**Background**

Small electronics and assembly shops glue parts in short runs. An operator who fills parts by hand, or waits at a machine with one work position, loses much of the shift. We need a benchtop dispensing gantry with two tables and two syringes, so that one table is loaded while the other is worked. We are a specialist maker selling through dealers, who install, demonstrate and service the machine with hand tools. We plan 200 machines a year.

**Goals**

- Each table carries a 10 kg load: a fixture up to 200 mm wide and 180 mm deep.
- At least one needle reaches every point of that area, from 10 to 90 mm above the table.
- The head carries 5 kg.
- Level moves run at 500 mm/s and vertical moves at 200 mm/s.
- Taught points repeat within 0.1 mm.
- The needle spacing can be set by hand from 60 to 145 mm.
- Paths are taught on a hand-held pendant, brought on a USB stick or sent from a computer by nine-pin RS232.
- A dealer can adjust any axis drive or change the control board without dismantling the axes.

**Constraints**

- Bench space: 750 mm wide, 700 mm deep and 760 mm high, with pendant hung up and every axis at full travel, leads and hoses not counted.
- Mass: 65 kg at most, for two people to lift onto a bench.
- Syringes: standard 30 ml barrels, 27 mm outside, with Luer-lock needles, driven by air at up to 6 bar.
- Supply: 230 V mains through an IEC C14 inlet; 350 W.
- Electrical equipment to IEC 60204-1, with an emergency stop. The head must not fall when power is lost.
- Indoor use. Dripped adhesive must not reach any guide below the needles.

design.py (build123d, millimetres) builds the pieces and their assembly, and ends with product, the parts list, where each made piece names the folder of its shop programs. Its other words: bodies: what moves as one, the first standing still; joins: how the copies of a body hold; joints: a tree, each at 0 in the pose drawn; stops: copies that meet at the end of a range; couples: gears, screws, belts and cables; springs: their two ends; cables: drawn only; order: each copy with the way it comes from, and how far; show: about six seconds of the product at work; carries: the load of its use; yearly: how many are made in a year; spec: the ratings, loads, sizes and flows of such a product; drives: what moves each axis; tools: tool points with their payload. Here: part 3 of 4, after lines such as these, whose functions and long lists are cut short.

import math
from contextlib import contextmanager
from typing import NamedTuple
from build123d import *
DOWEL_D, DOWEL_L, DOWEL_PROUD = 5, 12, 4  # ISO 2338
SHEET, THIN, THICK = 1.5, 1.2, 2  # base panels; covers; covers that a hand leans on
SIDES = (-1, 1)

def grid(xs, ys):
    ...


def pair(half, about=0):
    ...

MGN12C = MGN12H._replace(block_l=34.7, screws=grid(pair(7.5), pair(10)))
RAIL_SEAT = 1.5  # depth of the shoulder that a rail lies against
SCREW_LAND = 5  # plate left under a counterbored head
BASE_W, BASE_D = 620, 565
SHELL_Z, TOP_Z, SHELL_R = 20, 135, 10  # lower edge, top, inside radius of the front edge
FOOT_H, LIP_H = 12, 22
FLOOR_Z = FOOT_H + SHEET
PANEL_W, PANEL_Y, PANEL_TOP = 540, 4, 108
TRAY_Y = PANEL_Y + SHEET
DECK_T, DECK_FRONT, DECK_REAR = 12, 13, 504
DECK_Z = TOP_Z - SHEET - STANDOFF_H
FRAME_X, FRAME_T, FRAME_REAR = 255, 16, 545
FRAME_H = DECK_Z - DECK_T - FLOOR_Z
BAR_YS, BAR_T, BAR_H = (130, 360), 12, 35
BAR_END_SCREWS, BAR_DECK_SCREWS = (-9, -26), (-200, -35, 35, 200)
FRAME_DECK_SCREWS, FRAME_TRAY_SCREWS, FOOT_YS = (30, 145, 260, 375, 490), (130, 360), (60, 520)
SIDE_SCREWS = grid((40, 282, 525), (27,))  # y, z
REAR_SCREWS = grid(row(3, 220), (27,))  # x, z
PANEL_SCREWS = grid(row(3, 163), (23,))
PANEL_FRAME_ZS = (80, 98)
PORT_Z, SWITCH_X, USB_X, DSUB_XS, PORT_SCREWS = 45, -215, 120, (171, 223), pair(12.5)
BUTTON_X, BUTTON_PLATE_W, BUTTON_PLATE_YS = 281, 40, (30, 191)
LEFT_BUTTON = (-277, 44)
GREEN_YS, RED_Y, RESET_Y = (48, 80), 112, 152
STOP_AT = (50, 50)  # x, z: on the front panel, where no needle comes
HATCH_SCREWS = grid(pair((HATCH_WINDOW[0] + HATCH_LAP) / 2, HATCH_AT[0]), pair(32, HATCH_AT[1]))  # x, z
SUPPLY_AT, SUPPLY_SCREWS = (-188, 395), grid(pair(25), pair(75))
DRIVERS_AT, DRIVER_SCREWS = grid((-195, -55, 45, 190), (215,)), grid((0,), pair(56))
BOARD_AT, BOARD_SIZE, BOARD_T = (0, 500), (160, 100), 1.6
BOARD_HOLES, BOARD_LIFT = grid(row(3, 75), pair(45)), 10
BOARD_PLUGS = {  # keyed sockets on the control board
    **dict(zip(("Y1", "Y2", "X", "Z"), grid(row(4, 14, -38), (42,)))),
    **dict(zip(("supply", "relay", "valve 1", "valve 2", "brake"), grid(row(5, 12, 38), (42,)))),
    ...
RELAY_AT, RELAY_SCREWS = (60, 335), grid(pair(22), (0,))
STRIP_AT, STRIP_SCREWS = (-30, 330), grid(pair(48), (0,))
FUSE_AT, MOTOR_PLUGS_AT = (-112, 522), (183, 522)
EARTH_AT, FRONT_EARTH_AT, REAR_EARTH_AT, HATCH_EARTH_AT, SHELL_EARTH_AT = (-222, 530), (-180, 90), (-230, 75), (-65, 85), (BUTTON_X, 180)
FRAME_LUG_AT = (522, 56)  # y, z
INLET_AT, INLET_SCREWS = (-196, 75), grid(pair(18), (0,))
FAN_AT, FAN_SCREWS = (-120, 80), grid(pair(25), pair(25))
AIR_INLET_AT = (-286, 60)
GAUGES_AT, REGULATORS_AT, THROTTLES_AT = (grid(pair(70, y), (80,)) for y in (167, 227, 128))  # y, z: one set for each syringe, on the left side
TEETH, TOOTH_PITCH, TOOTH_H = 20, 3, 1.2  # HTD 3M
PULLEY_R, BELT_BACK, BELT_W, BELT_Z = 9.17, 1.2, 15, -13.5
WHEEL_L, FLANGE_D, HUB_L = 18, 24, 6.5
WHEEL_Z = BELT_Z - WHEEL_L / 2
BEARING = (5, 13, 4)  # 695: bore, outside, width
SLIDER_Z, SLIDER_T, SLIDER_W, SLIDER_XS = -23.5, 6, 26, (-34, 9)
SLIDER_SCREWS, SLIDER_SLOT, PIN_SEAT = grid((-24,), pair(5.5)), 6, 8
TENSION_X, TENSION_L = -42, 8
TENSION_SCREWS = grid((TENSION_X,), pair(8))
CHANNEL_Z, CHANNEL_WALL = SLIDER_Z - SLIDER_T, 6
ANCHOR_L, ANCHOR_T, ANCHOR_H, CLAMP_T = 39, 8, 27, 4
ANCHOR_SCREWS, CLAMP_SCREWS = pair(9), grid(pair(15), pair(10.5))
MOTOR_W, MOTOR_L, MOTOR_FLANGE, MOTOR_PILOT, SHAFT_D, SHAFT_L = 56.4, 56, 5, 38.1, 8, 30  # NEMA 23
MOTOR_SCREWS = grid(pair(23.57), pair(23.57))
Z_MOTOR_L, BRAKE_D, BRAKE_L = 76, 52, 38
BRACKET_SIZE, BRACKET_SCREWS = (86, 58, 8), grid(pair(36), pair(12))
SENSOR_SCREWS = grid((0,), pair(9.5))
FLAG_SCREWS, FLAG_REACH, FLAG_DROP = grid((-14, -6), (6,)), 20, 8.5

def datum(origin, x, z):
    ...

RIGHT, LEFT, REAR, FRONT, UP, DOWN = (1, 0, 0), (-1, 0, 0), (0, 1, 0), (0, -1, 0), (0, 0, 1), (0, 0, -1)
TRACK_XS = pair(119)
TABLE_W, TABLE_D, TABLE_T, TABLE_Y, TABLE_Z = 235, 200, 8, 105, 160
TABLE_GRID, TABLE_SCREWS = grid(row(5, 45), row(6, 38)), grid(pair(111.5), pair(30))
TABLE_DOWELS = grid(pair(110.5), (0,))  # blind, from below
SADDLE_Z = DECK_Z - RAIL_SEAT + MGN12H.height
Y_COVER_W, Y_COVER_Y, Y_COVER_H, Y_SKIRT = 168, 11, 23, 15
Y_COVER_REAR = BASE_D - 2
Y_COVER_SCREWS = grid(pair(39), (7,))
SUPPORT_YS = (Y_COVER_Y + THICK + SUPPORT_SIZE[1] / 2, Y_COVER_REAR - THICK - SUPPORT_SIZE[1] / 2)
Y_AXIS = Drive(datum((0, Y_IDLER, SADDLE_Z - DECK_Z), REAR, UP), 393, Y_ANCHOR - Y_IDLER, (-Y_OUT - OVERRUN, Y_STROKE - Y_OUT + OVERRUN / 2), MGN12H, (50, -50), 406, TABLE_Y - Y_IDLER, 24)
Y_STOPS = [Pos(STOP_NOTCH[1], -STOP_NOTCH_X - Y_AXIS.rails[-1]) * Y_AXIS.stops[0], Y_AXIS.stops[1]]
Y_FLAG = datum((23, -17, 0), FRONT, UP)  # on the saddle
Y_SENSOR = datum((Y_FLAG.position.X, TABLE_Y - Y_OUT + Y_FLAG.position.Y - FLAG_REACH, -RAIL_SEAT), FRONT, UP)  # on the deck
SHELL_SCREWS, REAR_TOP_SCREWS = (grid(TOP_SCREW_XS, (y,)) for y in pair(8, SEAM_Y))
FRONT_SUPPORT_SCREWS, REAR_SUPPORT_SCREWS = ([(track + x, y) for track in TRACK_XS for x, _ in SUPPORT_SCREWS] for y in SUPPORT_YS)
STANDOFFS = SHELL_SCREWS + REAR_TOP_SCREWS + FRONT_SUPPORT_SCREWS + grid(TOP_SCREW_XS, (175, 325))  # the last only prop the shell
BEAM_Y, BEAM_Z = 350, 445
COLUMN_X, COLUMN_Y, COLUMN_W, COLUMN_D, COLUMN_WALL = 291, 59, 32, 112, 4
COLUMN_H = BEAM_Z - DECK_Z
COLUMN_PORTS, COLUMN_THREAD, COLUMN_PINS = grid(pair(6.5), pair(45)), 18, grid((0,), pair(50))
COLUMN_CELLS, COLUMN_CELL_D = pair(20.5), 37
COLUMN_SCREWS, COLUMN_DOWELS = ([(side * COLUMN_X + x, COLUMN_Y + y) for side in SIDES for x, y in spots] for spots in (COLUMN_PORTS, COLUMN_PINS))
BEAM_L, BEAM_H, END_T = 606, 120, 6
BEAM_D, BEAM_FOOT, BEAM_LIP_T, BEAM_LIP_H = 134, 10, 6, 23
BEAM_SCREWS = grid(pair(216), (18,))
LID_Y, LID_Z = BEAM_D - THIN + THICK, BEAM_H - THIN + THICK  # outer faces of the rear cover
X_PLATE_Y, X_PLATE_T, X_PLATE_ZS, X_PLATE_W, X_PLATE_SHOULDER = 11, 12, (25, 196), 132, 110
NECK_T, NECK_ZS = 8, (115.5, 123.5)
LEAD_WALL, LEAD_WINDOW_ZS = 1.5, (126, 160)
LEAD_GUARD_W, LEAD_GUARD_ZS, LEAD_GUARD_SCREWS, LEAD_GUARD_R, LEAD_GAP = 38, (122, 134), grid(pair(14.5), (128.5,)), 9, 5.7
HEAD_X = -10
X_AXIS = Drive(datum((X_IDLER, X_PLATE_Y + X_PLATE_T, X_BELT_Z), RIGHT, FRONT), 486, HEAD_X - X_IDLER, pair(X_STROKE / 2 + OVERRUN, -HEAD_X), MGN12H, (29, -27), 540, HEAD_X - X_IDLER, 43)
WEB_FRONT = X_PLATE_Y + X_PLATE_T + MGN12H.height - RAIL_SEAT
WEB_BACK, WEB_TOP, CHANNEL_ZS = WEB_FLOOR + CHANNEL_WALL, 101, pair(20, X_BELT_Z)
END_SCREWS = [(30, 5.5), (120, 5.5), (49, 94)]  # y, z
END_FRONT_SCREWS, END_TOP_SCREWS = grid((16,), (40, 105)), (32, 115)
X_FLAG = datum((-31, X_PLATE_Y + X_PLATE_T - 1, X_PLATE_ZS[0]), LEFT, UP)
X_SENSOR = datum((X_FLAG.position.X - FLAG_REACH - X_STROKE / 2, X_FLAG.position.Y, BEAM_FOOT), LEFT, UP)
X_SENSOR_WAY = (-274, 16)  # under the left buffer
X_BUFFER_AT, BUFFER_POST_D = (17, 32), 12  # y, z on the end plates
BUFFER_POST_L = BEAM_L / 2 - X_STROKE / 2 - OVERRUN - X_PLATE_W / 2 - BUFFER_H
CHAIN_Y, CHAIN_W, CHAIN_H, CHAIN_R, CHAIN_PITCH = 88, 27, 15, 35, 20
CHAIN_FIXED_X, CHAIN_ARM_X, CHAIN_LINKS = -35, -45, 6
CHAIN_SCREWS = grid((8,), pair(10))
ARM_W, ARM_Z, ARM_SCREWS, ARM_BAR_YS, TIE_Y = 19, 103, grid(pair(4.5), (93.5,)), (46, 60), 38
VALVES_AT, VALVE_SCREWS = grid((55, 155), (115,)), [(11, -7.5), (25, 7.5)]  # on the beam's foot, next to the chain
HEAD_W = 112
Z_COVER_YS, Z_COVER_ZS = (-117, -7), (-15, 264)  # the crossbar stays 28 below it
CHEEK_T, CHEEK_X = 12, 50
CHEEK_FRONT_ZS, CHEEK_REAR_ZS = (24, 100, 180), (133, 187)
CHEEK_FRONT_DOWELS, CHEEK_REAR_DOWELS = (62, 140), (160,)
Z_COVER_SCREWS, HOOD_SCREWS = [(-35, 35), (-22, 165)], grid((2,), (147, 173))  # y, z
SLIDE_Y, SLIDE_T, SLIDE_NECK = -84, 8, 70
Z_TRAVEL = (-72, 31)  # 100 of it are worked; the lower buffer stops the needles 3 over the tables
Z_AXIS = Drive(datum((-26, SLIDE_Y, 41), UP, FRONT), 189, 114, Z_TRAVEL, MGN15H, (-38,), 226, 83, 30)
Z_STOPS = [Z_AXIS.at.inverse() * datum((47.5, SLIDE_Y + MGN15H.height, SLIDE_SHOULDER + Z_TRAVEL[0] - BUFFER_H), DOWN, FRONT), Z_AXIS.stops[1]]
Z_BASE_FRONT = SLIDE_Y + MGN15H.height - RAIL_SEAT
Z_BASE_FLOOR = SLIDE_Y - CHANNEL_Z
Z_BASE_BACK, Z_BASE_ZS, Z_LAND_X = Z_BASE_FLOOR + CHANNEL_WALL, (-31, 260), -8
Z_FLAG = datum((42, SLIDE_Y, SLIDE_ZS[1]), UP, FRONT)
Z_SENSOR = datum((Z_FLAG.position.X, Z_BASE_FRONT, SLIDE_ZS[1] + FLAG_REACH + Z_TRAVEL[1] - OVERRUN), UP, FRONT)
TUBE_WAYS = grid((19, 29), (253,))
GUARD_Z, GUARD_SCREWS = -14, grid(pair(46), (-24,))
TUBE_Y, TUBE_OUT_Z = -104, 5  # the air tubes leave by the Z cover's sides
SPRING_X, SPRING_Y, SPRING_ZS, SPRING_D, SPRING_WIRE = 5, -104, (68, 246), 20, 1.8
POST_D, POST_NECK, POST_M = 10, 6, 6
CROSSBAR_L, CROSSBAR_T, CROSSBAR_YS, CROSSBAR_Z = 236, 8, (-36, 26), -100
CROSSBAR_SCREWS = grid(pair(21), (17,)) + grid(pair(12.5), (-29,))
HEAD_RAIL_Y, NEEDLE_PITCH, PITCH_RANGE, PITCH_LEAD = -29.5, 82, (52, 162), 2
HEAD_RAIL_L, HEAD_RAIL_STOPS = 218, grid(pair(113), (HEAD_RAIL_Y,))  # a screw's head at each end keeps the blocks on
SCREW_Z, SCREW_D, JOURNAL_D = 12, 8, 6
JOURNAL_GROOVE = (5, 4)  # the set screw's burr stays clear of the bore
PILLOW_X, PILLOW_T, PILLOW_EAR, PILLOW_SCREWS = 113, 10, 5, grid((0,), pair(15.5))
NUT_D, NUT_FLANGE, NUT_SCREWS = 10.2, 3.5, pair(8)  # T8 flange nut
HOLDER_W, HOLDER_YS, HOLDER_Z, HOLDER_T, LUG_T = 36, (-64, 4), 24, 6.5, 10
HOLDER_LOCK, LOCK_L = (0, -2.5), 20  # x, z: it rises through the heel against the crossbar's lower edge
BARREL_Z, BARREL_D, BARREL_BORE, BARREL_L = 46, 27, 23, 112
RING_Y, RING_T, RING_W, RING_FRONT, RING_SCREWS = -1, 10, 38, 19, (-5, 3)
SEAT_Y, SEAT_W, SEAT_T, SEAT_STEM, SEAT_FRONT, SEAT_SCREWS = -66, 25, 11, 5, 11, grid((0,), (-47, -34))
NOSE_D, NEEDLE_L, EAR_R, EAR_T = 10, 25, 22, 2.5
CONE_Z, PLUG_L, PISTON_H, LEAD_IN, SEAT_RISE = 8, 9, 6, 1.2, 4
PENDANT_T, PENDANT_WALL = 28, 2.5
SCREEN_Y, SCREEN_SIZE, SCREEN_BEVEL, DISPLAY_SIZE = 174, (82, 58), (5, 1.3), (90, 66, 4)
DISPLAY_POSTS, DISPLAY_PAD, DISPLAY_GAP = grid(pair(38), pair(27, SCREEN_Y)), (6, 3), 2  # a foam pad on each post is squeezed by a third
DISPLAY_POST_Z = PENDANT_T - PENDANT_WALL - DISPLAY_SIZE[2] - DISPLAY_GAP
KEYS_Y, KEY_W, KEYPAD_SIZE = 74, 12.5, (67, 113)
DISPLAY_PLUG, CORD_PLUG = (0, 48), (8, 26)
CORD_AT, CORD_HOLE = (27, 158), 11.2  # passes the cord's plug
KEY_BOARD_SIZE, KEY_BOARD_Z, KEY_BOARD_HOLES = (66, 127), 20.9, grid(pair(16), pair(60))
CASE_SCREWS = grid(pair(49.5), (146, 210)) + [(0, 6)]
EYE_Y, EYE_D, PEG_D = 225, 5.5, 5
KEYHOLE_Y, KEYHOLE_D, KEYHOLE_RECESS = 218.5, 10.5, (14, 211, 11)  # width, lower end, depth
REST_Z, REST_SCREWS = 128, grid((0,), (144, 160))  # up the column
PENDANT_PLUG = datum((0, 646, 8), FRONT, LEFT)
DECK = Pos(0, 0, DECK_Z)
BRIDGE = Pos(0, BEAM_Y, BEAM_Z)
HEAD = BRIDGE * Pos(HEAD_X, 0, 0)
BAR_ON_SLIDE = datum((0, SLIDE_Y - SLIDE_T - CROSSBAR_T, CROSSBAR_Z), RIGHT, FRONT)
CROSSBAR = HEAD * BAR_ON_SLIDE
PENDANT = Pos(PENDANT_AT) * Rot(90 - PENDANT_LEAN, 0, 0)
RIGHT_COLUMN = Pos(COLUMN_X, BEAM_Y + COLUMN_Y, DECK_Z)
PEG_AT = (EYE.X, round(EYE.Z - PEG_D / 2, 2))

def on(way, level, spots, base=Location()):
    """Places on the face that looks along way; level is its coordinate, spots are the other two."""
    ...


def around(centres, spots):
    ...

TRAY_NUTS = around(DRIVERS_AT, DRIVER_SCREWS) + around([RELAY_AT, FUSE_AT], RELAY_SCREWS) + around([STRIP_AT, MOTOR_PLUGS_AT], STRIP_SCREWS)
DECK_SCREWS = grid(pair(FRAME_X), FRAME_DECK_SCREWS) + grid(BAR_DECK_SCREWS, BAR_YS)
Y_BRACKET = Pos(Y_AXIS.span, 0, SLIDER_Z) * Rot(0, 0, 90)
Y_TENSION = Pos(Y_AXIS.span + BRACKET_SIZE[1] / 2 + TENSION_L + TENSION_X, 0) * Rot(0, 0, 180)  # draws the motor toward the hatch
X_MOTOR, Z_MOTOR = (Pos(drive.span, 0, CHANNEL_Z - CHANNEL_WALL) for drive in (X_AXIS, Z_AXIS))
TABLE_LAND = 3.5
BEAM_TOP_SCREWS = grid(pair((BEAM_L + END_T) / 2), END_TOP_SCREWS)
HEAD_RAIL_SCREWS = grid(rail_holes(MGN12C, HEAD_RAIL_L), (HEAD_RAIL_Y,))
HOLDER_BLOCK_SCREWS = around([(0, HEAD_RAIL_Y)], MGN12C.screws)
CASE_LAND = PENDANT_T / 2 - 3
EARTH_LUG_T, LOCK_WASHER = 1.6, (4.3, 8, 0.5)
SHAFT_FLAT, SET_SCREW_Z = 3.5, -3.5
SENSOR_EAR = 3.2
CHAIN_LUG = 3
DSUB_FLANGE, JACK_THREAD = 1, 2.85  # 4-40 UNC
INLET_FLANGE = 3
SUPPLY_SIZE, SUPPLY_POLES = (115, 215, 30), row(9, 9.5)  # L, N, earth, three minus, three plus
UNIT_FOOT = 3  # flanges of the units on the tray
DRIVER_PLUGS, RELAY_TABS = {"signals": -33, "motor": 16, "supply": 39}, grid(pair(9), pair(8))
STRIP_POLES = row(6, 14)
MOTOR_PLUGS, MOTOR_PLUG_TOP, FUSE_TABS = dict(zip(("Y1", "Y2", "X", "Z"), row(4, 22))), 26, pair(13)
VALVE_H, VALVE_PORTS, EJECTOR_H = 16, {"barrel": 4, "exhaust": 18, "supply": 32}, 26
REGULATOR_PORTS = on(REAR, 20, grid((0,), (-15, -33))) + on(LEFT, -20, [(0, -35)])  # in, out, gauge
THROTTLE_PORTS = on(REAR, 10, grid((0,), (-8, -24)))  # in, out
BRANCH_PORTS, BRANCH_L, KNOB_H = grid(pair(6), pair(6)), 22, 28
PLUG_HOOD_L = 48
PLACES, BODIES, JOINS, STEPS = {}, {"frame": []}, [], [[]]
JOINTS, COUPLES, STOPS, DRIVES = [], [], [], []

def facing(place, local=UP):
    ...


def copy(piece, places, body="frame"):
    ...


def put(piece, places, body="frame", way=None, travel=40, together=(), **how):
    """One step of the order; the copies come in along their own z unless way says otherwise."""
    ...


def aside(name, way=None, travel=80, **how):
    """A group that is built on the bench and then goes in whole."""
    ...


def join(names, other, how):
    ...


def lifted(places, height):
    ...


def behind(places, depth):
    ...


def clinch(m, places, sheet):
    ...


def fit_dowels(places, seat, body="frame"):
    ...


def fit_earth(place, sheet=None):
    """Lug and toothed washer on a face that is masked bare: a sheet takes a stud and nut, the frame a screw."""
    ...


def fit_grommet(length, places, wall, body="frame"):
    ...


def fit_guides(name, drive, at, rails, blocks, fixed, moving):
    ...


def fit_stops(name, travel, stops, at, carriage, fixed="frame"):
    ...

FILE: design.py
def fit_sensor(at, body="frame"):
    put("Home sensor", [at], body)
    put("Cap screw M3x8", on(UP, SENSOR_EAR, SENSOR_SCREWS, at), body)


def fit_flag(at, body):
    put("Home flag", [at], body, facing(at, DOWN))
    put("Pan screw M3x6", on(DOWN, -THIN, FLAG_SCREWS, at), body)


def fit_motor(name, face, wheel, fixed):
    """The motor with its pulley; both places have z along the shaft."""
    rotor, upright = f"{name} rotor", name == "Z"
    motor = "Brake motor" if upright else "Motor"
    stator, shaft = copy(motor, [face], fixed) + copy(f"{motor} rotor", [face], rotor)
    STEPS[-1].append({"put": [stator, shaft]})
    put("Pulley", [wheel], rotor)
    for way in (RIGHT, REAR):
        put("Set screw M3x5", on(way, SHAFT_FLAT + 5, [(0, SET_SCREW_Z)], wheel), rotor)
    JOINTS.append({"name": rotor, "type": "hinge", "on": fixed, "moves": rotor, "at": face.position, "axis": facing(face)})
    # On a pitch radius of 9.55: 0.8 N m running and 1.2 holding, for Z 1.25 and 1.9
    rated, peak, speed = (131, 199, 200) if upright else (84, 125, 500)
    DRIVES.append({"joint": name, "by": [stator, shaft], "rated": rated, "peak": peak, "speed": speed, "brake": upright})


def fit_flanged_motor(name, face, screw, fixed):
    """Straight on the back of the wall that the belt runs along."""
    with aside(f"{name} motor", REAR, 130):
        fit_motor(name, face, face * Pos(0, 0, WHEEL_Z - CHANNEL_Z + CHANNEL_WALL), fixed)
    put(screw, on(DOWN, -MOTOR_FLANGE, MOTOR_SCREWS, face), fixed, travel=130)


def fit_bracketed_motor(name, at, bracket):
    face, t = at * bracket * Pos(0, 0, -BRACKET_SIZE[2]), BRACKET_SIZE[2]
    with aside(f"{name} motor", facing(at, DOWN), 130):
        fit_motor(name, face, at * bracket * Pos(0, 0, WHEEL_Z - bracket.position.Z), "frame")
        put("Motor bracket", [at * bracket], travel=60)
        put("Cap screw M4x12", on(DOWN, -MOTOR_FLANGE, MOTOR_SCREWS, face), travel=70)
    put("Cap screw M5x14", on(DOWN, -t, BRACKET_SCREWS, at * bracket), travel=80)


def fit_belt(name, drive, at, band, fixed, moving, side):
    """Idler, tensioner and belt; the slider goes on from side, and its screws from the other side of the wall."""
    idler, wheel = f"{name} idler", at * Pos(0, 0, WHEEL_Z)
    screw, head, level, tensioner = ("Cap screw M4x12", DOWN, CHANNEL_Z - CHANNEL_WALL, at) if side == UP else ("Cap screw M4x20", UP, SLIDER_Z + DECK_T, at * Y_TENSION)
    with aside(f"{name} tensioner", facing(at, side)):
        slider, = put("Idler slider", [at * Pos(0, 0, SLIDER_Z)], fixed)
        pin, = put("Idler pin", [wheel], fixed)
        join([pin], slider, "press")
    put(screw, on(head, level, SLIDER_SCREWS, at), fixed)
    put("Tension block", [tensioner * Pos(TENSION_X, 0, SLIDER_Z)], fixed, facing(at, side))
    put("Cap screw M3x12", on(side, SLIDER_Z if side == UP else CHANNEL_Z, TENSION_SCREWS, tensioner), fixed)
    back, = on(FRONT, PULLEY_R + BELT_BACK, [(drive.anchor, BELT_Z)], at)
    with aside(f"{name} belt loop", facing(at)):  # closed on the bench, and laid slack over the pulley and the bare pin
        anchor, = put("Belt anchor", [back], moving)
        fit_dowels(on(UP, 0, drive.anchor_dowel, at), anchor, moving)
        loop, = put(band, [at * Pos(drive.span / 2, 0, BELT_Z - BELT_W / 2)], fixed)
        clamp, = put("Belt clamp", lifted([back], BELT_BACK), moving, facing(at))
        put("Cap screw M3x12", on(UP, BELT_BACK + CLAMP_T, CLAMP_SCREWS, back), moving)
    with aside(f"{name} idler wheel", facing(at)):  # it is set into the loop's free end, and takes that down onto the pin
        rim, = put("Idler wheel", [wheel], idler)
        for height, way in ((0, DOWN), (WHEEL_L - BEARING[2], UP)):
            place = lifted([wheel], height)
            join(put("Bearing outer ring", place, idler, facing(at, way), together=copy("Bearing inner ring", place, fixed)), rim, "press")
            if way == DOWN:
                put("Idler spacer", lifted([wheel], BEARING[2]), fixed)
    join(put("E-clip", lifted([wheel], WHEEL_L + 0.05), fixed, facing(at, LEFT), 15), pin, "snap")
    put("Cap screw M3x20", on(LEFT, TENSION_X - TENSION_L / 2, [(0, SLIDER_Z - SLIDER_T / 2)], tensioner), fixed)
    pulley = next(n for n in BODIES[f"{name} rotor"] if n.startswith("Pulley"))
    COUPLES.append({"follows": f"{name} rotor", "drive": name, "ratio": -360 / (TEETH * TOOTH_PITCH), "between": [pulley, clamp], "belt": loop})
    COUPLES.append({"follows": idler, "drive": f"{name} rotor", "between": [rim, pulley], "belt": loop})
    JOINTS.append({"name": idler, "type": "hinge", "on": fixed, "moves": idler, "at": wheel.position, "axis": facing(at)})


def screw_carriage(drive, at, body):
    put("Cap screw M3x8", on(UP, SCREW_LAND, drive.block_screws, at), body)
    put("Cap screw M4x12", on(UP, SCREW_LAND, drive.anchor_screws, at), body)


TRAY_EARTH, FRONT_EARTH, REAR_EARTH = on(UP, FLOOR_Z, [EARTH_AT]) + on(REAR, TRAY_Y, [FRONT_EARTH_AT]) + on(FRONT, BASE_D - SHEET, [REAR_EARTH_AT])
FRAME_EARTH, SHELL_EARTH = on(RIGHT, FRAME_T / 2 - FRAME_X, [FRAME_LUG_AT])[0], datum((*SHELL_EARTH_AT, TOP_Z - SHEET), REAR, DOWN)
HATCH_EARTH, AIR_BRANCH = on(FRONT, BASE_D, [HATCH_EARTH_AT]) + on(FRONT, BASE_D - 14, [AIR_INLET_AT])
GAUGES, REGULATORS, THROTTLES = (on(LEFT, -BASE_W / 2, spots) for spots in (GAUGES_AT, REGULATORS_AT, THROTTLES_AT))
VALVES = on(UP, BEAM_FOOT, VALVES_AT, BRIDGE)
TABLES = {"Y1": ("left table", TRACK_XS[0]), "Y2": ("right table", TRACK_XS[1])}


def build_frame():
    put("Frame side", [Pos(x, 0, FLOOR_Z) for x in pair(FRAME_X)])
    put("Frame bar", [Pos(0, y, FLOOR_Z + FRAME_H) for y in BAR_YS])
    for side in SIDES:
        put("Cap screw M6x25", on((side, 0, 0), side * (FRAME_X + FRAME_T / 2), grid(BAR_YS, BAR_END_SCREWS), Pos(0, 0, FLOOR_Z + FRAME_H)))
    fit_earth(FRAME_EARTH)
    deck, = put("Deck", [DECK])
    put("Cap screw M6x25", on(UP, DECK_Z, DECK_SCREWS))
    for name, (body, track) in TABLES.items():
        at = Pos(track, 0) * DECK * Y_AXIS.at
        fit_guides(name, Y_AXIS, at, "Y rail", "Guide block 12", "frame", body)
        fit_stops(name, Y_AXIS.travel, Y_STOPS, at, f"Saddle-{name[1]}")
        sensor = Pos(track, 0) * DECK * Y_SENSOR
        fit_grommet(10, behind([sensor], DECK_T - RAIL_SEAT), deck)
        fit_sensor(sensor)
        fit_bracketed_motor(name, at, Y_BRACKET)
        fit_belt(name, Y_AXIS, at, "Y belt", "frame", body, DOWN)
    put("Standoff M4", on(UP, DECK_Z, STANDOFFS))


def build_shell():
    with aside("front panel", FRONT):
        panel, = put("Front panel", [Pos(0, PANEL_Y)])
        fit_earth(FRONT_EARTH, panel)
        join(put("Mains switch", [place * Rot(0, 0, 90) for place in on(FRONT, PANEL_Y, [(SWITCH_X, PORT_Z)])]), panel, "snap")
        put("USB port", on(FRONT, PANEL_Y, [(USB_X, PORT_Z)]), way=REAR)
        put("Pan screw M3x6", on(FRONT, PANEL_Y, [(USB_X + x, PORT_Z) for x in PORT_SCREWS]))
        put("D-sub port", on(FRONT, PANEL_Y, grid(DSUB_XS, (PORT_Z,))))
        jacks = on(FRONT, PANEL_Y, [(x + u, PORT_Z) for x in DSUB_XS for u in PORT_SCREWS])
        put("Jack screw", lifted(jacks, DSUB_FLANGE))
        put("Nut M3", [place * Rot(0, 0, 30) for place in behind(jacks, SHEET)])
        stop = on(FRONT, PANEL_Y, [STOP_AT])
        put("Emergency stop", stop, travel=50, together=copy("Stop mushroom", stop))
        put("Panel nut M22", behind(stop, SHEET))
    put("Button screw M4x8", on(FRONT, PANEL_Y, grid(pair(FRAME_X), PANEL_FRAME_ZS)))
    with aside("shell", UP, 150):
        shell, = put("Shell", [Pos(0, 0, TOP_Z)])
        for side, wall in zip(SIDES, ("Left shell side", "Shell side")):  # TIG stitches, ground flush
            join(put(wall, [Pos(side * (BASE_W - SHEET) / 2, 0, TOP_Z)], way=(side, 0, 0)), shell, "weld")
        fit_earth(SHELL_EARTH, shell)
        put("Button plate", [Pos(BUTTON_X, 0, TOP_Z)])
        for cap, level, spots in (("Green cap", TOP_Z, [LEFT_BUTTON]), ("Green cap", TOP_Z + THIN, grid((BUTTON_X,), GREEN_YS)), ("Red cap", TOP_Z + THIN, [(BUTTON_X, RED_Y)])):
            put("Push button", on(UP, level, spots), together=copy(cap, on(UP, level, spots)))
            put("Panel nut M16", on(DOWN, TOP_Z - SHEET, spots))
        put("Reset button", on(UP, TOP_Z + THIN, [(BUTTON_X, RESET_Y)]))
        put("Panel nut M12", on(DOWN, TOP_Z - SHEET, [(BUTTON_X, RESET_Y)]))
        put("Pressure gauge", GAUGES)
        put("Panel nut M40", behind(GAUGES, SHEET))
        for unit, lock, places in (("Air regulator", "Panel nut M28", REGULATORS), ("Vacuum throttle", "Panel nut M12", THROTTLES)):
            put(unit, places, way=RIGHT)
            put(lock, places)
    put("Button screw M4x6", on(UP, TOP_Z, SHELL_SCREWS))
    for name, (body, track) in TABLES.items():
        with aside(f"{name} saddle", UP):
            saddle, = put("Saddle", [Pos(track, TABLE_Y, SADDLE_Z)], body)
            fit_dowels(on(UP, TABLE_Z, TABLE_DOWELS, Pos(track, TABLE_Y)), saddle, body)
            fit_flag(Pos(track, TABLE_Y, SADDLE_Z) * Y_FLAG, body)
        screw_carriage(Y_AXIS, Pos(track, 0) * DECK * Y_AXIS.at, body)

def build_bridge():
    for name, at in (("Left column", Pos(-2 * COLUMN_X, 0) * RIGHT_COLUMN), ("Right column", RIGHT_COLUMN)):
        with aside(name.lower(), UP):
            column, = put(name, [at])
            for way, level in ((DOWN, 0), (UP, COLUMN_H)):
                fit_dowels(on(way, level, COLUMN_PINS, at), column)
    put("Cap screw M6x25", on(DOWN, DECK_Z - DECK_T, COLUMN_SCREWS, Pos(0, BEAM_Y)))
    beam, = put("Beam", [BRIDGE])
    fit_grommet(18, on(REAR, WEB_BACK, [X_SENSOR_WAY], BRIDGE), beam)
    put("Cap screw M6x25", on(UP, BEAM_FOOT, COLUMN_SCREWS, BRIDGE))
    at = BRIDGE * X_AXIS.at
    fit_sensor(BRIDGE * X_SENSOR)
    fit_guides("X", X_AXIS, at, "X rail", "Guide block 12", "frame", "head")
    fit_flanged_motor("X", at * X_MOTOR, "Cap screw M4x12", "frame")
    fit_belt("X", X_AXIS, at, "X belt", "frame", "head", UP)
    put("Solenoid valve", VALVES, travel=110)
    put("Cap screw M3x25", on(UP, BEAM_FOOT + VALVE_H, around(VALVES_AT, VALVE_SCREWS), BRIDGE))
    put("Ejector", [valve * Pos(VALVE_PORTS["exhaust"], 0, VALVE_H) for valve in VALVES])
    put("Cable chain", [BRIDGE * Pos(CHAIN_FIXED_X, CHAIN_Y, BEAM_FOOT)], travel=120, together=copy("Chain end", [HEAD * Pos(CHAIN_ARM_X, CHAIN_Y, ARM_Z)], "head"))
    put("Pan screw M3x8", on(UP, BEAM_FOOT + CHAIN_LUG, around([(CHAIN_FIXED_X, CHAIN_Y)], CHAIN_SCREWS), BRIDGE))
    with aside("X plate", path=[[0, -DOWEL_PROUD - 0.5, 0], [0, 0, 120]]):
        put("X plate", [HEAD], "head")
        fit_flag(HEAD * X_FLAG, "head")
        arm, = put("Chain arm", [HEAD], "head", REAR)
        put("Pan screw M3x6", on(REAR, X_PLATE_Y + X_PLATE_T + SHEET, ARM_SCREWS, HEAD), "head")
    screw_carriage(X_AXIS, at, "head")
    put("Pan screw M3x6", on(UP, ARM_Z + SHEET, around([(CHAIN_ARM_X, CHAIN_Y)], CHAIN_SCREWS), HEAD), "head")
    put("Lead guard", [HEAD], "head", REAR)
    put("Pan screw M3x6", on(REAR, X_PLATE_Y + NECK_T, LEAD_GUARD_SCREWS, HEAD), "head")
    join(put("Cable tie", [HEAD * Pos(0, TIE_Y, ARM_Z)], "head", in_place="tied"), arm, "tie")
    for side, plate, end in zip(SIDES, ("Left end plate", "Right end plate"), X_AXIS.travel):
        post, = on((-side, 0, 0), side * BEAM_L / 2, [X_BUFFER_AT], BRIDGE)
        with aside(plate.lower(), (side, 0, 0)):
            put(plate, [BRIDGE * Pos(side * (BEAM_L + END_T) / 2, 0)], way=(side, 0, 0))
            put("Buffer post", [post])
            put("Countersunk screw M4x16", on((side, 0, 0), side * (BEAM_L / 2 + END_T), [X_BUFFER_AT], BRIDGE))
            buffer, = put("Buffer", lifted([post], BUFFER_POST_L))
        STOPS.append({"joint": "X", "at": end, "between": ["X plate-1", buffer]})
        put("Countersunk screw M4x16", on((side, 0, 0), side * (BEAM_L / 2 + END_T), END_SCREWS, BRIDGE))
    put("Beam cover", [BRIDGE], way=FRONT)
    put("Pan screw M3x6", on(FRONT, 0, BEAM_SCREWS, BRIDGE))
    for side in SIDES:
        put("Pan screw M3x6", on((side, 0, 0), side * (BEAM_L / 2 + END_T + THIN), END_FRONT_SCREWS, BRIDGE))


def build_head():
    for x in pair(CHEEK_X):
        with aside(f"cheek at {x}", FRONT):
            cheek, = put("Cheek", [HEAD * Pos(x, 0)], "head")
            for way, level, zs in ((FRONT, Z_BASE_BACK, CHEEK_FRONT_DOWELS), (REAR, X_PLATE_Y, CHEEK_REAR_DOWELS)):
                fit_dowels(on(way, level, grid((x,), zs), HEAD), cheek, "head")
    put("Cap screw M5x20", on(REAR, X_PLATE_Y + X_PLATE_T, grid(pair(CHEEK_X), CHEEK_REAR_ZS), HEAD), "head")
    at = HEAD * Z_AXIS.at
    with aside("Z axis", FRONT, 120):
        base, = put("Z base", [HEAD], "head")
        fit_grommet(18, behind([HEAD * Z_SENSOR], Z_BASE_BACK - Z_BASE_FRONT) + on(REAR, Z_BASE_BACK, TUBE_WAYS, HEAD), base, "head")
        fit_guides("Z", Z_AXIS, at, "Z rail", "Guide block 15", "head", "slide")
        fit_stops("Z", Z_TRAVEL, Z_STOPS, at, "Z slide-1", "head")
        fit_sensor(HEAD * Z_SENSOR, "head")
        fit_flanged_motor("Z", at * Z_MOTOR * Rot(0, 0, 90), "Cap screw M4x10", "head")
        fit_belt("Z", Z_AXIS, at, "Z belt", "head", "slide", UP)
    put("Cap screw M5x14", on(FRONT, Z_BASE_FLOOR, grid(pair(CHEEK_X), CHEEK_FRONT_ZS), HEAD), "head")
    with aside("Z slide", FRONT):
        put("Z slide", [HEAD], "slide")
        fit_flag(HEAD * Z_FLAG, "slide")
    screw_carriage(Z_AXIS, at, "slide")
    put("Lower spring post", on(FRONT, SLIDE_Y - SLIDE_T, [(SPRING_X, SPRING_ZS[0])], HEAD), "slide")
    put("Upper spring post", on(FRONT, Z_BASE_FRONT, [(SPRING_X, SPRING_ZS[1])], HEAD), "head")
    put("Z spring", [SPRING_FOOT], "head", FRONT)
    put("Z guard", [HEAD], "head", DOWN, 145)
    for level, spot in zip((Z_BASE_FLOOR, Z_BASE_FRONT), GUARD_SCREWS):
        put("Pan screw M3x6", on(FRONT, level - SHEET, [spot], HEAD), "head")
    put("Beam rear cover", [BRIDGE], way=REAR, travel=120)
    put("Pan screw M3x6", on(REAR, LID_Y, BEAM_SCREWS, BRIDGE))
    put("Pan screw M3x6", on(UP, LID_Z, BEAM_TOP_SCREWS, BRIDGE))
    for cover, way, screws in (("Z cover", FRONT, Z_COVER_SCREWS), ("Z hood", REAR, HOOD_SCREWS)):
        put(cover, [HEAD], "head", way, 130)
        for side in SIDES:
            put("Pan screw M3x6", on((side, 0, 0), side * (HEAD_W / 2 + THIN), screws, HEAD), "head")
    for side in SIDES:
        join(put("Tube grommet", on((side, 0, 0), side * (HEAD_W / 2 + THIN), [(TUBE_Y, TUBE_OUT_Z)], HEAD), "head", travel=10), "Z cover-1", "snap")


def build_electrics():
    half, rear = BASE_W / 2 - 2 * SHEET, BASE_D - 2 * SHEET
    with aside("tray", DOWN, 120):
        tray, = put("Tray", [Pos(0, 0, FOOT_H)])
        for side in SIDES:
            clinch(4, on((-side, 0, 0), side * half, SIDE_SCREWS), tray)
        clinch(4, on(FRONT, rear, REAR_SCREWS), tray)
        clinch(3, on(REAR, TRAY_Y + SHEET, PANEL_SCREWS), tray)
        clinch(3, on(DOWN, FOOT_H, TRAY_NUTS), tray)
        join(put("Board standoff", on(UP, FOOT_H, around([BOARD_AT], BOARD_HOLES)), way=DOWN), tray, "press")
        fit_earth(TRAY_EARTH, tray)
        put("Power supply", on(UP, FLOOR_Z, [SUPPLY_AT]))
        put("Button screw M4x6", on(DOWN, FOOT_H, around([SUPPLY_AT], SUPPLY_SCREWS)))
        for unit, spots, screws in (("Stepper driver", DRIVERS_AT, DRIVER_SCREWS), ("Stop relay", [RELAY_AT], RELAY_SCREWS), ("Terminal strip", [STRIP_AT], STRIP_SCREWS),
                                    ("Fuse holder", [FUSE_AT], RELAY_SCREWS), ("Plug strip", [MOTOR_PLUGS_AT], STRIP_SCREWS)):
            put(unit, on(UP, FLOOR_Z, spots))
            put("Cap screw M3x8", on(UP, FLOOR_Z + UNIT_FOOT, around(spots, screws)))
        put("Control board", on(UP, FOOT_H + BOARD_LIFT, [BOARD_AT]))
        put("Pan screw M3x6", on(UP, BOARD_TOP, around([BOARD_AT], BOARD_HOLES)))
    put("Button screw M4x8", on(DOWN, FOOT_H, grid(pair(FRAME_X), FRAME_TRAY_SCREWS)))
    put("Foot", on(UP, FOOT_H, grid(pair(FRAME_X), FOOT_YS)), way=DOWN)
    put("Pan screw M3x6", on(FRONT, PANEL_Y, PANEL_SCREWS))
    for side in SIDES:
        put("Button screw M4x6", on((side, 0, 0), side * BASE_W / 2, SIDE_SCREWS))
    with aside("rear panel", REAR, 120):
        panel, = put("Rear panel", [Pos(0, BASE_D)])
        fit_earth(REAR_EARTH, panel)
        clinch(4, on(DOWN, TOP_Z - SHEET, REAR_SUPPORT_SCREWS), panel)
        clinch(3, on(FRONT, BASE_D - SHEET, around([INLET_AT], INLET_SCREWS) + HATCH_SCREWS), panel)
        put("Mains inlet", on(REAR, BASE_D, [INLET_AT]), travel=60)
        put("Cap screw M3x8", on(REAR, BASE_D + INLET_FLANGE, around([INLET_AT], INLET_SCREWS)))
        inlet, = put("Air inlet", on(REAR, BASE_D, [AIR_INLET_AT]))
        put("Panel nut M14", on(FRONT, BASE_D - SHEET, [AIR_INLET_AT]))
        join(put("Air branch", [AIR_BRANCH]), inlet, "press")  # the inlet's collet grips its stem
    put("Button screw M4x6", on(REAR, BASE_D, REAR_SCREWS))
    put("Button screw M4x6", on(UP, TOP_Z, REAR_TOP_SCREWS))
    with aside("hatch", REAR):  # all leads are plugged before it goes on
        hatch, = put("Hatch", [Pos(0, BASE_D)])
        fit_earth(HATCH_EARTH, hatch)
        put("Fan", on(REAR, BASE_D, [FAN_AT]), way=FRONT)
        put("Button screw M4x12", on(REAR, BASE_D + SHEET, around([FAN_AT], FAN_SCREWS)))
    put("Pan screw M3x6", on(REAR, BASE_D + SHEET, HATCH_SCREWS))


def build_tables():
    put("Cover support", [Pos(x, y, TOP_Z) * Rot(0, 0, turn) for x in TRACK_XS for y, turn in zip(SUPPORT_YS, (0, 180))])
    put("Cap screw M4x12", on(UP, TOP_Z + SCREW_LAND, FRONT_SUPPORT_SCREWS))
    put("Cap screw M4x10", on(UP, TOP_Z + SCREW_LAND, REAR_SUPPORT_SCREWS))
    put("Y cover", [Pos(x, 0, TOP_Z) for x in TRACK_XS])
    for way, level in ((FRONT, Y_COVER_Y), (REAR, Y_COVER_REAR)):
        put("Pan screw M3x6", on(way, level, around(grid(TRACK_XS, (TOP_Z,)), Y_COVER_SCREWS)))
    for body, track in TABLES.values():
        put("Table", [Pos(track, TABLE_Y, TABLE_Z)], body)
        put("Cap screw M4x12", on(UP, TABLE_LAND, TABLE_SCREWS, Pos(track, TABLE_Y, TABLE_Z)), body)


HEADS = {"left holder": -1, "right holder": 1}
SHOULDERS = {body: Pos((CROSSBAR * Pos(side * NEEDLE_PITCH / 2, SEAT_Y, BARREL_Z)).position) for body, side in HEADS.items()}


def fit_syringe(shoulder, body):
    name, full = body.replace("holder", "piston"), BARREL_L - PLUG_L - PISTON_H
    with aside(f"syringe in the {body}", UP, 130):
        barrel, = put("Barrel", [shoulder], body)
        join(put("Needle", [shoulder], body, DOWN), barrel, "press")  # a Luer taper that its lock thread draws tight
        piston, = put("Piston", lifted([shoulder], full), name)
        join(put("Air cap", lifted([shoulder], BARREL_L), body), barrel, "press")  # the grip and seal of the cap's own O-ring
        STEPS[-1][-1]["turn"] = {"at": shoulder.position, "axis": UP, "angle": 90}
    JOINTS.append({"name": name, "type": "slide", "on": body, "moves": name, "at": (shoulder * Pos(0, 0, full)).position, "axis": DOWN, "range": (0, full - CONE_Z), "holds_by": [piston, barrel]})


def build_crossbar():
    bar, = put("Crossbar", [CROSSBAR], "slide")
    put("Cap screw M4x14", on(DOWN, -CROSSBAR_T - SLIDE_T, CROSSBAR_SCREWS, CROSSBAR), "slide")
    put("Crossbar rail", [CROSSBAR * Pos(0, HEAD_RAIL_Y)], "slide")
    put("Cap screw M3x10", on(UP, MGN12C.web, HEAD_RAIL_SCREWS, CROSSBAR), "slide")
    holders = {body: CROSSBAR * Pos(side * NEEDLE_PITCH / 2, 0) for body, side in HEADS.items()}
    for body, at in holders.items():
        put("Short guide block", [at * Pos(0, HEAD_RAIL_Y)], body, (HEADS[body], 0, 0), 120)
    put("Cap screw M4x8", on(UP, 0, HEAD_RAIL_STOPS, CROSSBAR), "slide")
    axis, = on(RIGHT, 0, [(0, SCREW_Z)], CROSSBAR)
    travel = [(pitch - NEEDLE_PITCH) / 2 for pitch in PITCH_RANGE]
    with aside("holders", FRONT):
        screw, = put("Pitch screw", [axis], "pitch screw")
        for body, at in holders.items():
            side = HEADS[body]
            with aside(body, (side, 0, 0), 120):
                put("Holder", [at], body)
                put("Barrel ring", [at * Pos(0, RING_Y, BARREL_Z)], body)
                put("Countersunk screw M3x12", on(DOWN, HOLDER_Z - HOLDER_T, grid(RING_SCREWS, (RING_Y,)), at), body)
                flange, = put("Pitch nut", on(RIGHT, HOLDER_W / 2, [(0, SCREW_Z)], at), body)
                put("Cap screw M3x10", on(RIGHT, HOLDER_W / 2 + NUT_FLANGE, grid(NUT_SCREWS, (SCREW_Z,)), at), body)
            put("Pillow block", [CROSSBAR * Pos(side * PILLOW_X, 0)], "slide", (side, 0, 0))
            COUPLES.append({"follows": body, "drive": "pitch", "ratio": PITCH_LEAD / 360, "between": [flange, screw], "unit": True})
    put("Cap screw M4x12", on(UP, PILLOW_EAR, around(grid(pair(PILLOW_X), (0,)), PILLOW_SCREWS), CROSSBAR), "slide")
    locks = put("Set screw M3x5", on(UP, SCREW_Z + JOURNAL_GROOVE[0] / 2 + 5, grid(pair(PILLOW_X), (0,)), CROSSBAR), "slide")
    JOINTS.append({"name": "pitch", "type": "hinge", "on": "slide", "moves": "pitch screw", "at": axis.position, "axis": RIGHT,
                   "range": [360 * end / PITCH_LEAD for end in travel], "holds_by": [locks[1], screw]})
    for body, at in holders.items():
        put("Cap screw M3x8", on(UP, MGN12C.height + SCREW_LAND, HOLDER_BLOCK_SCREWS, at), body)
        lock, = put(f"Set screw M3x{LOCK_L}", on(FRONT, CROSSBAR_YS[0] - LOCK_L, [HOLDER_LOCK], at), body)  # locks the holder to the bar, whatever play the nut has
        JOINTS.append({"name": body, "type": "slide", "on": "slide", "moves": body, "at": (at * Pos(0, HEAD_RAIL_Y, 6)).position, "axis": (HEADS[body], 0, 0),
                       "range": travel, "holds_by": [lock, bar]})
        put("Barrel seat", [at * Pos(0, SEAT_Y, BARREL_Z)], body)
        put("Button screw M4x12", on(UP, HOLDER_Z + SEAT_STEM, SEAT_SCREWS, at), body)
        fit_syringe(SHOULDERS[body], body)
        # The needles are levelled on the work: each barrel slides up in ring and seat, and these two screws lock it from the front.
        put("Thumb screw", [at * Pos(0, RING_Y, BARREL_Z + BARREL_D / 2)], body)
        put("Set screw M3x5", [at * Pos(0, SEAT_Y - SEAT_T / 2, BARREL_Z + NOSE_D / 2 + 5)], body)


def build_pendant():
    face, ceiling = RIGHT_COLUMN * Pos(0, -COLUMN_D / 2), PENDANT_T - PENDANT_WALL
    rest, = put("Pendant rest", [face], way=FRONT)
    put("Button screw M4x8", on(FRONT, -SHEET, REST_SCREWS, face))
    peg, = put("Pendant peg", on(FRONT, 0, [PEG_AT], face))
    with aside("pendant", path=[[0, 0, EYE_Y - KEYHOLE_Y], [0, -30, 0]]):
        back, = put("Pendant back", [PENDANT])
        join(put("Cord grip", on(DOWN, 0, [CORD_AT], PENDANT)), back, "snap")
        put("Pendant board", [PENDANT * Pos(0, KEYS_Y, KEY_BOARD_Z)])
        put("Tapping screw", on(UP, KEY_BOARD_Z + BOARD_T, around([(0, KEYS_Y)], KEY_BOARD_HOLES), PENDANT))
        put("Keypad", [PENDANT * Pos(0, KEYS_Y, ceiling)])
        join(put("Foam pad", on(UP, DISPLAY_POST_Z, DISPLAY_POSTS, PENDANT)), back, "glue")  # by its own acrylic adhesive
        put("Display", [PENDANT * Pos(0, SCREEN_Y, ceiling)])
        put("Pendant front", [PENDANT])
        put("Tapping screw", on(DOWN, CASE_LAND, CASE_SCREWS, PENDANT))
    for holder in (peg, rest):
        join([back], holder, "rests")
    put("Pendant plug", [PENDANT_PLUG], way=UP)


SPRING_FOOT = HEAD * Pos(SPRING_X, SPRING_Y, SPRING_ZS[0] + POST_D / 2)
BOARD_TOP = FOOT_H + BOARD_LIFT + BOARD_T
for build in (build_frame, build_shell, build_bridge, build_head, build_electrics, build_tables, build_crossbar, build_pendant):
    build()

# ---------------------------------------------------------------- wires and tubes
BLACK, GREY_LEAD, BROWN, BLUE, GREEN, RED, AIR = "black rubber", "grey plastic", "brown plastic", "blue plastic", "green plastic", "red plastic", "clear"


def lead(d, finish, *route):
    """A cable along straight runs with bends of about three diameters; a body's name in the route holds for the points after it."""
    body, points = "frame", []
    for item in route:
        if isinstance(item, str):
            body = item
        else:
            points.append((body, Vector(item)))
    runs = [b - a for (_, a), (_, b) in zip(points, points[1:])]
    ways = [run.normalized() for run in runs]
    needs = [0, *(3.2 * d * math.tan(math.radians(a.get_angle(b)) / 2) for a, b in zip(ways, ways[1:])), 0]
    shares = [min(1, 0.98 * run.length / max(a + b, 0.01)) for run, a, b in zip(runs, needs, needs[1:])]
    through = [[*points[0], ways[0]]]
    for k, (body, corner) in enumerate(points[1:-1]):
        back = needs[k + 1] * min(shares[k:k + 2])
        through += [[body, corner - ways[k] * back, ways[k]]] + [[body, corner + ways[k + 1] * back, ways[k + 1]]] * (back > 0.1)
    return {"d": d, "finish": finish, "through": through + [[*points[-1], ways[-1]]]}


CORES = list(zip((RED, BLACK), pair(1.25)))


def twin(route):
    """A red and a black wire side by side."""
    return [lead(1.8, colour, *((x + beside, y, z) for x, y, z in route)) for colour, beside in CORES]


def over(start, z, *spots):
    """From a terminal straight up or down to the level z, and along it."""
    return [start, *((x, y, z) for x, y, *_ in (start, *spots))]


def hop(start, z, *spots):
    """The same, and straight on to the terminal named last."""
    return [*over(start, z, *spots), spots[-1]]


def point(base, x, y, z):
    return tuple((base * Pos(x, y, z)).position)


def socket(name):
    return (*around([BOARD_AT], [BOARD_PLUGS[name]])[0], BOARD_TOP)


def driver_plug(axis, name):
    x, y = DRIVERS_AT[("Y1", "Y2", "X", "Z").index(axis)]
    return (x + 32.5, y + DRIVER_PLUGS[name], FLOOR_Z + 24)


def supply_pole(k):
    return (SUPPLY_AT[0] + SUPPLY_POLES[k], SUPPLY_AT[1] + SUPPLY_SIZE[1] / 2 - 8, FLOOR_Z + 19)


def strip_pole(k, side):
    return (STRIP_AT[0] + STRIP_POLES[k], STRIP_AT[1] + 5 * side, FLOOR_Z + 17)


def relay_tab(k):
    return (*around([RELAY_AT], RELAY_TABS)[k], FLOOR_Z + 34)


def rear_part(spot, depth, x=0, z=0):
    return (spot[0] + x, BASE_D - depth, spot[1] + z)


def fuse_tab(k):
    return (FUSE_AT[0] + FUSE_TABS[k], FUSE_AT[1], FLOOR_Z + 20)


def motor_plug(axis):
    return (MOTOR_PLUGS_AT[0] + MOTOR_PLUGS[axis], MOTOR_PLUGS_AT[1], FLOOR_Z + MOTOR_PLUG_TOP)


def up_column(lane, z, top=17, layer=-4):
    """Out through the frame side's rear window, up the right column and into the beam; leads and tubes lie in two layers."""
    x, y = COLUMN_X - 1 + layer, BEAM_Y + COLUMN_Y + COLUMN_CELLS[1] + lane
    return [(235, y, z), (x, y, z), (x, y, BEAM_Z + BEAM_FOOT + top)]


def from_board(name, z):
    """In front of the right table's motor, toward the column."""
    return over(socket(name), z, (socket(name)[0] + 8, 425), (170, 425))


def through_chain(lane, start):
    """Round the chain, along the chain arm and up the X plate's channel to its window."""
    y, middle, cross, rise = BEAM_Y + CHAIN_Y + lane, BEAM_Z + BEAM_FOOT + CHAIN_H / 2 + CHAIN_R, ARM_Z + SHEET + 2.5, X_PLATE_Y + LEAD_WALL + 2.4
    bend, side, r = CHAIN_FIXED_X - CHAIN_LINKS * CHAIN_PITCH, CHAIN_R * math.tan(math.pi / 8), CHAIN_R
    loop = [(bend - side, y, middle - r), (bend - r, y, middle - side), (bend - r, y, middle + side), (bend - side, y, middle + r)]
    arm = [(lane, CHAIN_Y + lane, ARM_Z - 1), (lane, ARM_BAR_YS[1] + 2, cross), (lane, rise, cross), (lane, rise, LEAD_WINDOW_ZS[1] - 15)]
    return [(start, y, middle - r), *loop, "head", (HEAD_X + CHAIN_ARM_X + 15, y, middle + r), *(point(HEAD, *p) for p in arm)]


def to_head(lane, z):
    *climb, top = up_column(lane - 1, z)
    return [*climb, top, (120, *top[1:]), *through_chain(lane, 50)]


def barrel_tube(k, body):
    """From valve k through the chain and the head to the air cap; its free loop outside the Z cover takes the stroke of Z and the pitch."""
    lane, (way_x, way_z), side = (3.4, 7.5)[k], TUBE_WAYS[k], HEADS[body]
    x, y, z = point(VALVES[k], VALVE_PORTS["barrel"], 0, VALVE_H + 2)
    cap, front = point(BAR_ON_SLIDE, side * NEEDLE_PITCH / 2, SEAT_Y + BARREL_L - 3, BARREL_Z), Z_COVER_YS[0] + 5
    turn = [(way_x, front, way_z), (cap[0], front, way_z)] if side < 0 else [(way_x, TUBE_Y, way_z)]
    head = [(lane, -16, 158), (way_x, -16, 200), (way_x, -16, way_z), *turn, (cap[0], TUBE_Y, 200), (cap[0], TUBE_Y, TUBE_OUT_Z)]
    loop = [(side * 80, TUBE_Y, TUBE_OUT_Z), (side * 80, cap[1], 36), (*cap[:2], 36), cap]
    return lead(4, AIR, *over((x, y, z), z + 22, (x - 25, BEAM_Y + CHAIN_Y + lane)), *through_chain(lane, x - 60), *(point(HEAD, *p) for p in head + loop[:2]), body, *(point(HEAD, *p) for p in loop[2:]))


def mains_leads():
    live, neutral, earth = (rear_part(INLET_AT, 40, x, z) for x, z in ((-8, 0), (0, -8), (8, 0)))
    switch_in, switch_out = ((SWITCH_X, PANEL_Y + 17.1, PORT_Z + z) for z in pair(3.5))
    lugs, front, rear, hatch, frame, shell = ([point(place, 0, y, EARTH_LUG_T) for y in pair(9)] for place in (TRAY_EARTH, FRONT_EARTH, REAR_EARTH, HATCH_EARTH, FRAME_EARTH, SHELL_EARTH))
    return [
        lead(2.5, BROWN, live, (live[0], 510, live[2]), (-240, 480, 60), (-240, 70, 60), (SWITCH_X, 40, switch_in[2]), switch_in),
        lead(2.5, BROWN, *over(supply_pole(0), 66, (-232, 420), (-232, 70)), (SWITCH_X, 40, switch_out[2]), switch_out),
        lead(2.5, BLUE, *over(supply_pole(1), neutral[2], (neutral[0], 500)), neutral),
        lead(2.5, GREEN, *over(lugs[0], 52, (-170, 510)), (-170, 495, earth[2]), (earth[0], 505, earth[2]), earth),
        lead(2.5, GREEN, *hop(lugs[0], 46, supply_pole(2))),
        lead(2.5, GREEN, *over(lugs[0], 53, (-222, 150)), (front[1][0], 50, front[1][2]), front[1]),
        lead(2.5, GREEN, *over(lugs[1], rear[0][2], (rear[0][0], 552)), rear[0]),
        lead(2.5, GREEN, *over(lugs[1], 42, (-85, lugs[1][1])), (hatch[0][0], lugs[1][1], hatch[0][2]), hatch[0]),
        lead(2.5, GREEN, *over(lugs[0], frame[0][2]), frame[0]),
        lead(2.5, GREEN, *hop(lugs[0], 72, (-222, 310), (240, 310), (240, shell[1][1]), shell[1])),
    ]


def power_leads():
    """Pole 0 of the strip is 24 V, poles 1 and 2 are 24 V behind the stop relay, and poles 3 to 5 are 0 V."""
    fan = rear_part(FAN_AT, 15, 21, -27)
    feeds = [(axis, colour, 2 * beside, pole + k // 2) for k, axis in enumerate(MOTOR_PLUGS) for (colour, beside), pole in zip(CORES, (1, 3))]
    return [
        lead(3.5, RED, *hop(supply_pole(7), 54, (-160, 400), strip_pole(0, 1))),
        lead(3.5, BLACK, *hop(supply_pole(5), 60, (-175, 390), strip_pole(4, 1))),
        lead(3.5, RED, *hop(strip_pole(0, 1), 66, relay_tab(0))),
        lead(3.5, RED, *hop(relay_tab(2), 70, strip_pole(1, 1))),
        lead(3.5, RED, *hop(supply_pole(6), 47, fuse_tab(0))),
        *(lead(2, "copper", *hop(strip_pole(k, 1), FLOOR_Z + 25, strip_pole(k + 1, 1))) for k in (1, 3, 4)),
        *(lead(3, colour, *hop(strip_pole(pole, -1), 51 + 3.1 * n, (strip_pole(pole, -1)[0], 295), point(Pos(driver_plug(axis, "supply")), 0, y, 0))) for n, (axis, colour, y, pole) in enumerate(feeds)),
        *(lead(1.8, colour, *hop(start, 45 + x, (-80, 515 - 3 * x), point(Pos(socket("supply")), x, 0, 0))) for (colour, x), start in zip(CORES, (fuse_tab(1), supply_pole(4)))),
        *(lead(1.8, colour, *hop(relay_tab(tab), 58, point(Pos(socket("relay")), x, 0, 0))) for (colour, x), tab in zip(CORES, (1, 3))),
        *twin([*over(socket("fan"), fan[2], (-20, 532), (fan[0], 532)), fan]),
    ]


def axis_leads():
    plug = lambda length: Pos(-MOTOR_W / 2 - 6, 0, 7 - length)
    leads = [lead(3, GREY_LEAD, *hop(socket("Z ready"), 74, (20, 400), point(Pos(driver_plug("Z", "signals")), 0, 8, 0)))]
    for k, axis in enumerate(MOTOR_PLUGS):
        x, y, _ = motor_plug(axis)
        leads.append(lead(3.5, GREY_LEAD, *hop(socket(axis), 66 - 4 * k, (socket(axis)[0], 410), driver_plug(axis, "signals"))))
        leads.append(lead(5, BLACK, *over(driver_plug(axis, "motor"), 70 - 5 * k, (x, 300), (x, 350)), (x, 400, FLOOR_Z + 8), (x, y - 11, FLOOR_Z + 8)))
    for k, (name, (_, track)) in enumerate(TABLES.items()):
        x, y, z = point(Pos(track, 0) * DECK * Y_AXIS.at * Y_BRACKET * plug(MOTOR_L), 0, 0, -BRACKET_SIZE[2])
        run = [*over(motor_plug(name), 90, (x + 60, y)), (x + 30, y, z)] if track < 0 else over(motor_plug(name), z, (motor_plug(name)[0], y))
        leads.append(lead(5, BLACK, *run, (x, y, z)))
        leads.append(lead(3, GREY_LEAD, *hop(point(Pos(track, 0) * DECK * Y_SENSOR, 0, 0, 0), 75, (14 * k - 76, 420), socket(f"{name} home"))))
    x, y, z = point(BRIDGE * X_AXIS.at * X_MOTOR * plug(MOTOR_L), 0, 0, 0)
    _, foot, top = up_column(12, 70)
    leads.append(lead(5, BLACK, *over(motor_plug("X"), foot[2], (motor_plug("X")[0], foot[1])), foot, top, (x - 22, *top[1:]), (x - 22, y, z), (x, y, z)))
    x, y, z = point(Z_AXIS.at * Z_MOTOR * Rot(0, 0, 90) * plug(Z_MOTOR_L), 0, 0, 0)
    climb = [(-1, 0, 155), (-1, 0, 172), (36, 0, 200), (36, y, z), (x, y, z)]
    leads.append(lead(4.5, BLACK, *over(motor_plug("Z"), 63, (215, 440)), *to_head(-1, 63), *(point(HEAD, *p) for p in climb)))
    y = Z_BASE_BACK + Z_MOTOR_L + BRAKE_L / 2
    climb = [(-4.8, 32, 152), (26, y, 190), (26, y, z), (x, y, z)]
    leads.append(lead(3, BLACK, *from_board("brake", 55), *to_head(-4.8, 55), *(point(HEAD, *p) for p in climb)))
    x, y, z = point(BRIDGE * X_SENSOR, 3.15, 0, SENSOR_EAR / 2)
    way_x, way_z = X_SENSOR_WAY
    beam = [point(BRIDGE, *p) for p in ((230, WEB_BACK + 11, way_z), (way_x, WEB_BACK + 11, way_z), (way_x, WEB_FRONT - 12, way_z))]
    leads.append(lead(3, GREY_LEAD, *from_board("X home", 48), *up_column(-12.5, 48), *beam, (x, y, z)))
    x, y, z = Z_SENSOR.position
    climb = [(-7.9, -25, 158), (x - 2, -25, 205), (x, -25, z), (x, y, z)]
    leads.append(lead(3, GREY_LEAD, *from_board("Z home", 51.5), *to_head(-7.9, 51.5), *(point(HEAD, *p) for p in climb)))
    for k, valve in enumerate(VALVES):
        (x, y, z), level, climb = point(valve, -23, 0, 28), 58 + 10 * k, up_column(3 + 3.5 * k, 58 + 10 * k, 23)
        leads.append(lead(3, BLACK, *from_board(f"valve {k + 1}", level), *climb, (x + 30, *climb[-1][1:]), (x, climb[-1][1], z + 12), (x, y, z + 12), (x, y, z)))
    return leads


def panel_leads():
    under = TOP_Z + THIN
    buttons = {"start 2": (GREEN_YS[0], 32, 55), "run": (GREEN_YS[1], 32, 80), "stop": (RED_Y, 32, 100), "reset": (RESET_Y, 22, 165)}  # y, depth, way through the frame
    leads = [lead(3, GREY_LEAD, *hop((BUTTON_X, y, under - depth), 62 + 3.2 * k, (FRAME_X + 12, way), (FRAME_X - 20, way), (FRAME_X - 20, 330), (75, 390), socket(name)))
             for k, (name, (y, depth, way)) in enumerate(buttons.items())]
    leads.append(lead(3, GREY_LEAD, *hop((*LEFT_BUTTON, TOP_Z - 32), 72, (-230, 50), (-82, 150), (-82, 420), socket("start 1"))))
    x, z = STOP_AT
    leads.append(lead(3, GREY_LEAD, (x, PANEL_Y + 38, z), (x, 62, z), *hop((FRAME_X - 27, 62), 74.8, (FRAME_X - 27, 330), (75, 390), socket("emergency"))[1:]))
    for name, x, depth in (("USB", USB_X, 24), ("PC", DSUB_XS[0], 9), ("pendant", DSUB_XS[1], 9)):
        leads.append(lead(3.5, GREY_LEAD, *over(socket(name), 54, (socket(name)[0], 150), (x, 90)), (x, 50, PORT_Z), (x, PANEL_Y + depth, PORT_Z)))
    ribbon = [(KEYS_Y + DISPLAY_PLUG[1], KEY_BOARD_Z), (KEYS_Y + DISPLAY_PLUG[1], 10), (SCREEN_Y - 20, 10), (SCREEN_Y - 20, PENDANT_T - PENDANT_WALL - DISPLAY_SIZE[2])]
    return leads + [lead(2, GREY_LEAD, *(point(PENDANT, 0, y, z) for y, z in ribbon)), pendant_cord()]


def pendant_cord():
    """1.4 m long, all outside the machine; its plug goes into the right D-sub port."""
    u, v = CORD_PLUG[0], KEYS_Y + CORD_PLUG[1]
    case = [point(PENDANT, *p) for p in ((u, v, KEY_BOARD_Z), (u, v, 5), (CORD_AT[0], v + 25, 8), (*CORD_AT, 14), (*CORD_AT, -16))]
    (_, y, _), plug = case[-1], point(PENDANT_PLUG, 0, 0, -PLUG_HOOD_L)
    side = BASE_W / 2 + 4
    turns = [(side, y), (side, 590), (0, 590), (0, 618), (260, 618), (260, plug[1]), (plug[0] + 60, plug[1])]
    return lead(4, BLACK, *case, *((*turn, 2) for turn in turns), (plug[0] + 30, *plug[1:]), plug)

def air_tubes():
    """For each syringe: branch to regulator and throttle, regulator to gauge and valve, throttle to ejector, valve to air cap."""
    tubes = []
    for k, body in enumerate(HEADS):
        *pressure, tell = (point(REGULATORS[k] * port, 0, 0, 1) for port in REGULATOR_PORTS)
        vacuum, gauge = [point(THROTTLES[k] * port, 0, 0, 1) for port in THROTTLE_PORTS], point(GAUGES[k], 0, 0, -16)
        valve, ejector = point(VALVES[k], VALVE_PORTS["supply"], 0, VALVE_H + 2), point(VALVES[k], VALVE_PORTS["exhaust"], 0, VALVE_H + EJECTOR_H - 8)
        lines = ((6, pressure, 2 + k, 22 + 8 * k, (406 - 8 * k, 85), 8 - 7 * k, 52 + 8 * k, valve), (4, vacuum, k, 42 + 5 * k, (417 - 5 * k, 79), -6 - 5 * k, 70 + 6 * k, ejector))
        for d, (feed, out), outlet, low, (y, z), lane, top, end in lines:
            source, climb, rear = point(AIR_BRANCH, *BRANCH_PORTS[outlet], BRANCH_L - 8), up_column(lane, z, top, 4), BEAM_Y + BEAM_D - 9
            tubes.append(lead(d, BLUE, *over(feed, low, (feed[0], 450)), (source[0], 505, source[2]), source))
            tubes.append(lead(d, BLUE, *over(out, low, (out[0], y - 40)), (out[0], y, z), (170, y, z), *climb[:1], *hop(climb[1], climb[2][2], (climb[2][0], rear), (end[0] + 28, rear), end)))
        tubes += [lead(4, BLUE, tell, (tell[0], *gauge[1:]), gauge), barrel_tube(k, body)]
    return tubes


# ---------------------------------------------------------------- parts list
ALUMINIUM, PROFILE, STEEL_SHEET, STAINLESS = "aluminium 6061-T6", "aluminium 6063-T6", "steel DC01", "stainless steel 303"
WHITE, DARK, GREY = "#d3d5d6 paint", "#15181d paint", "#6b6866 anodised aluminium"
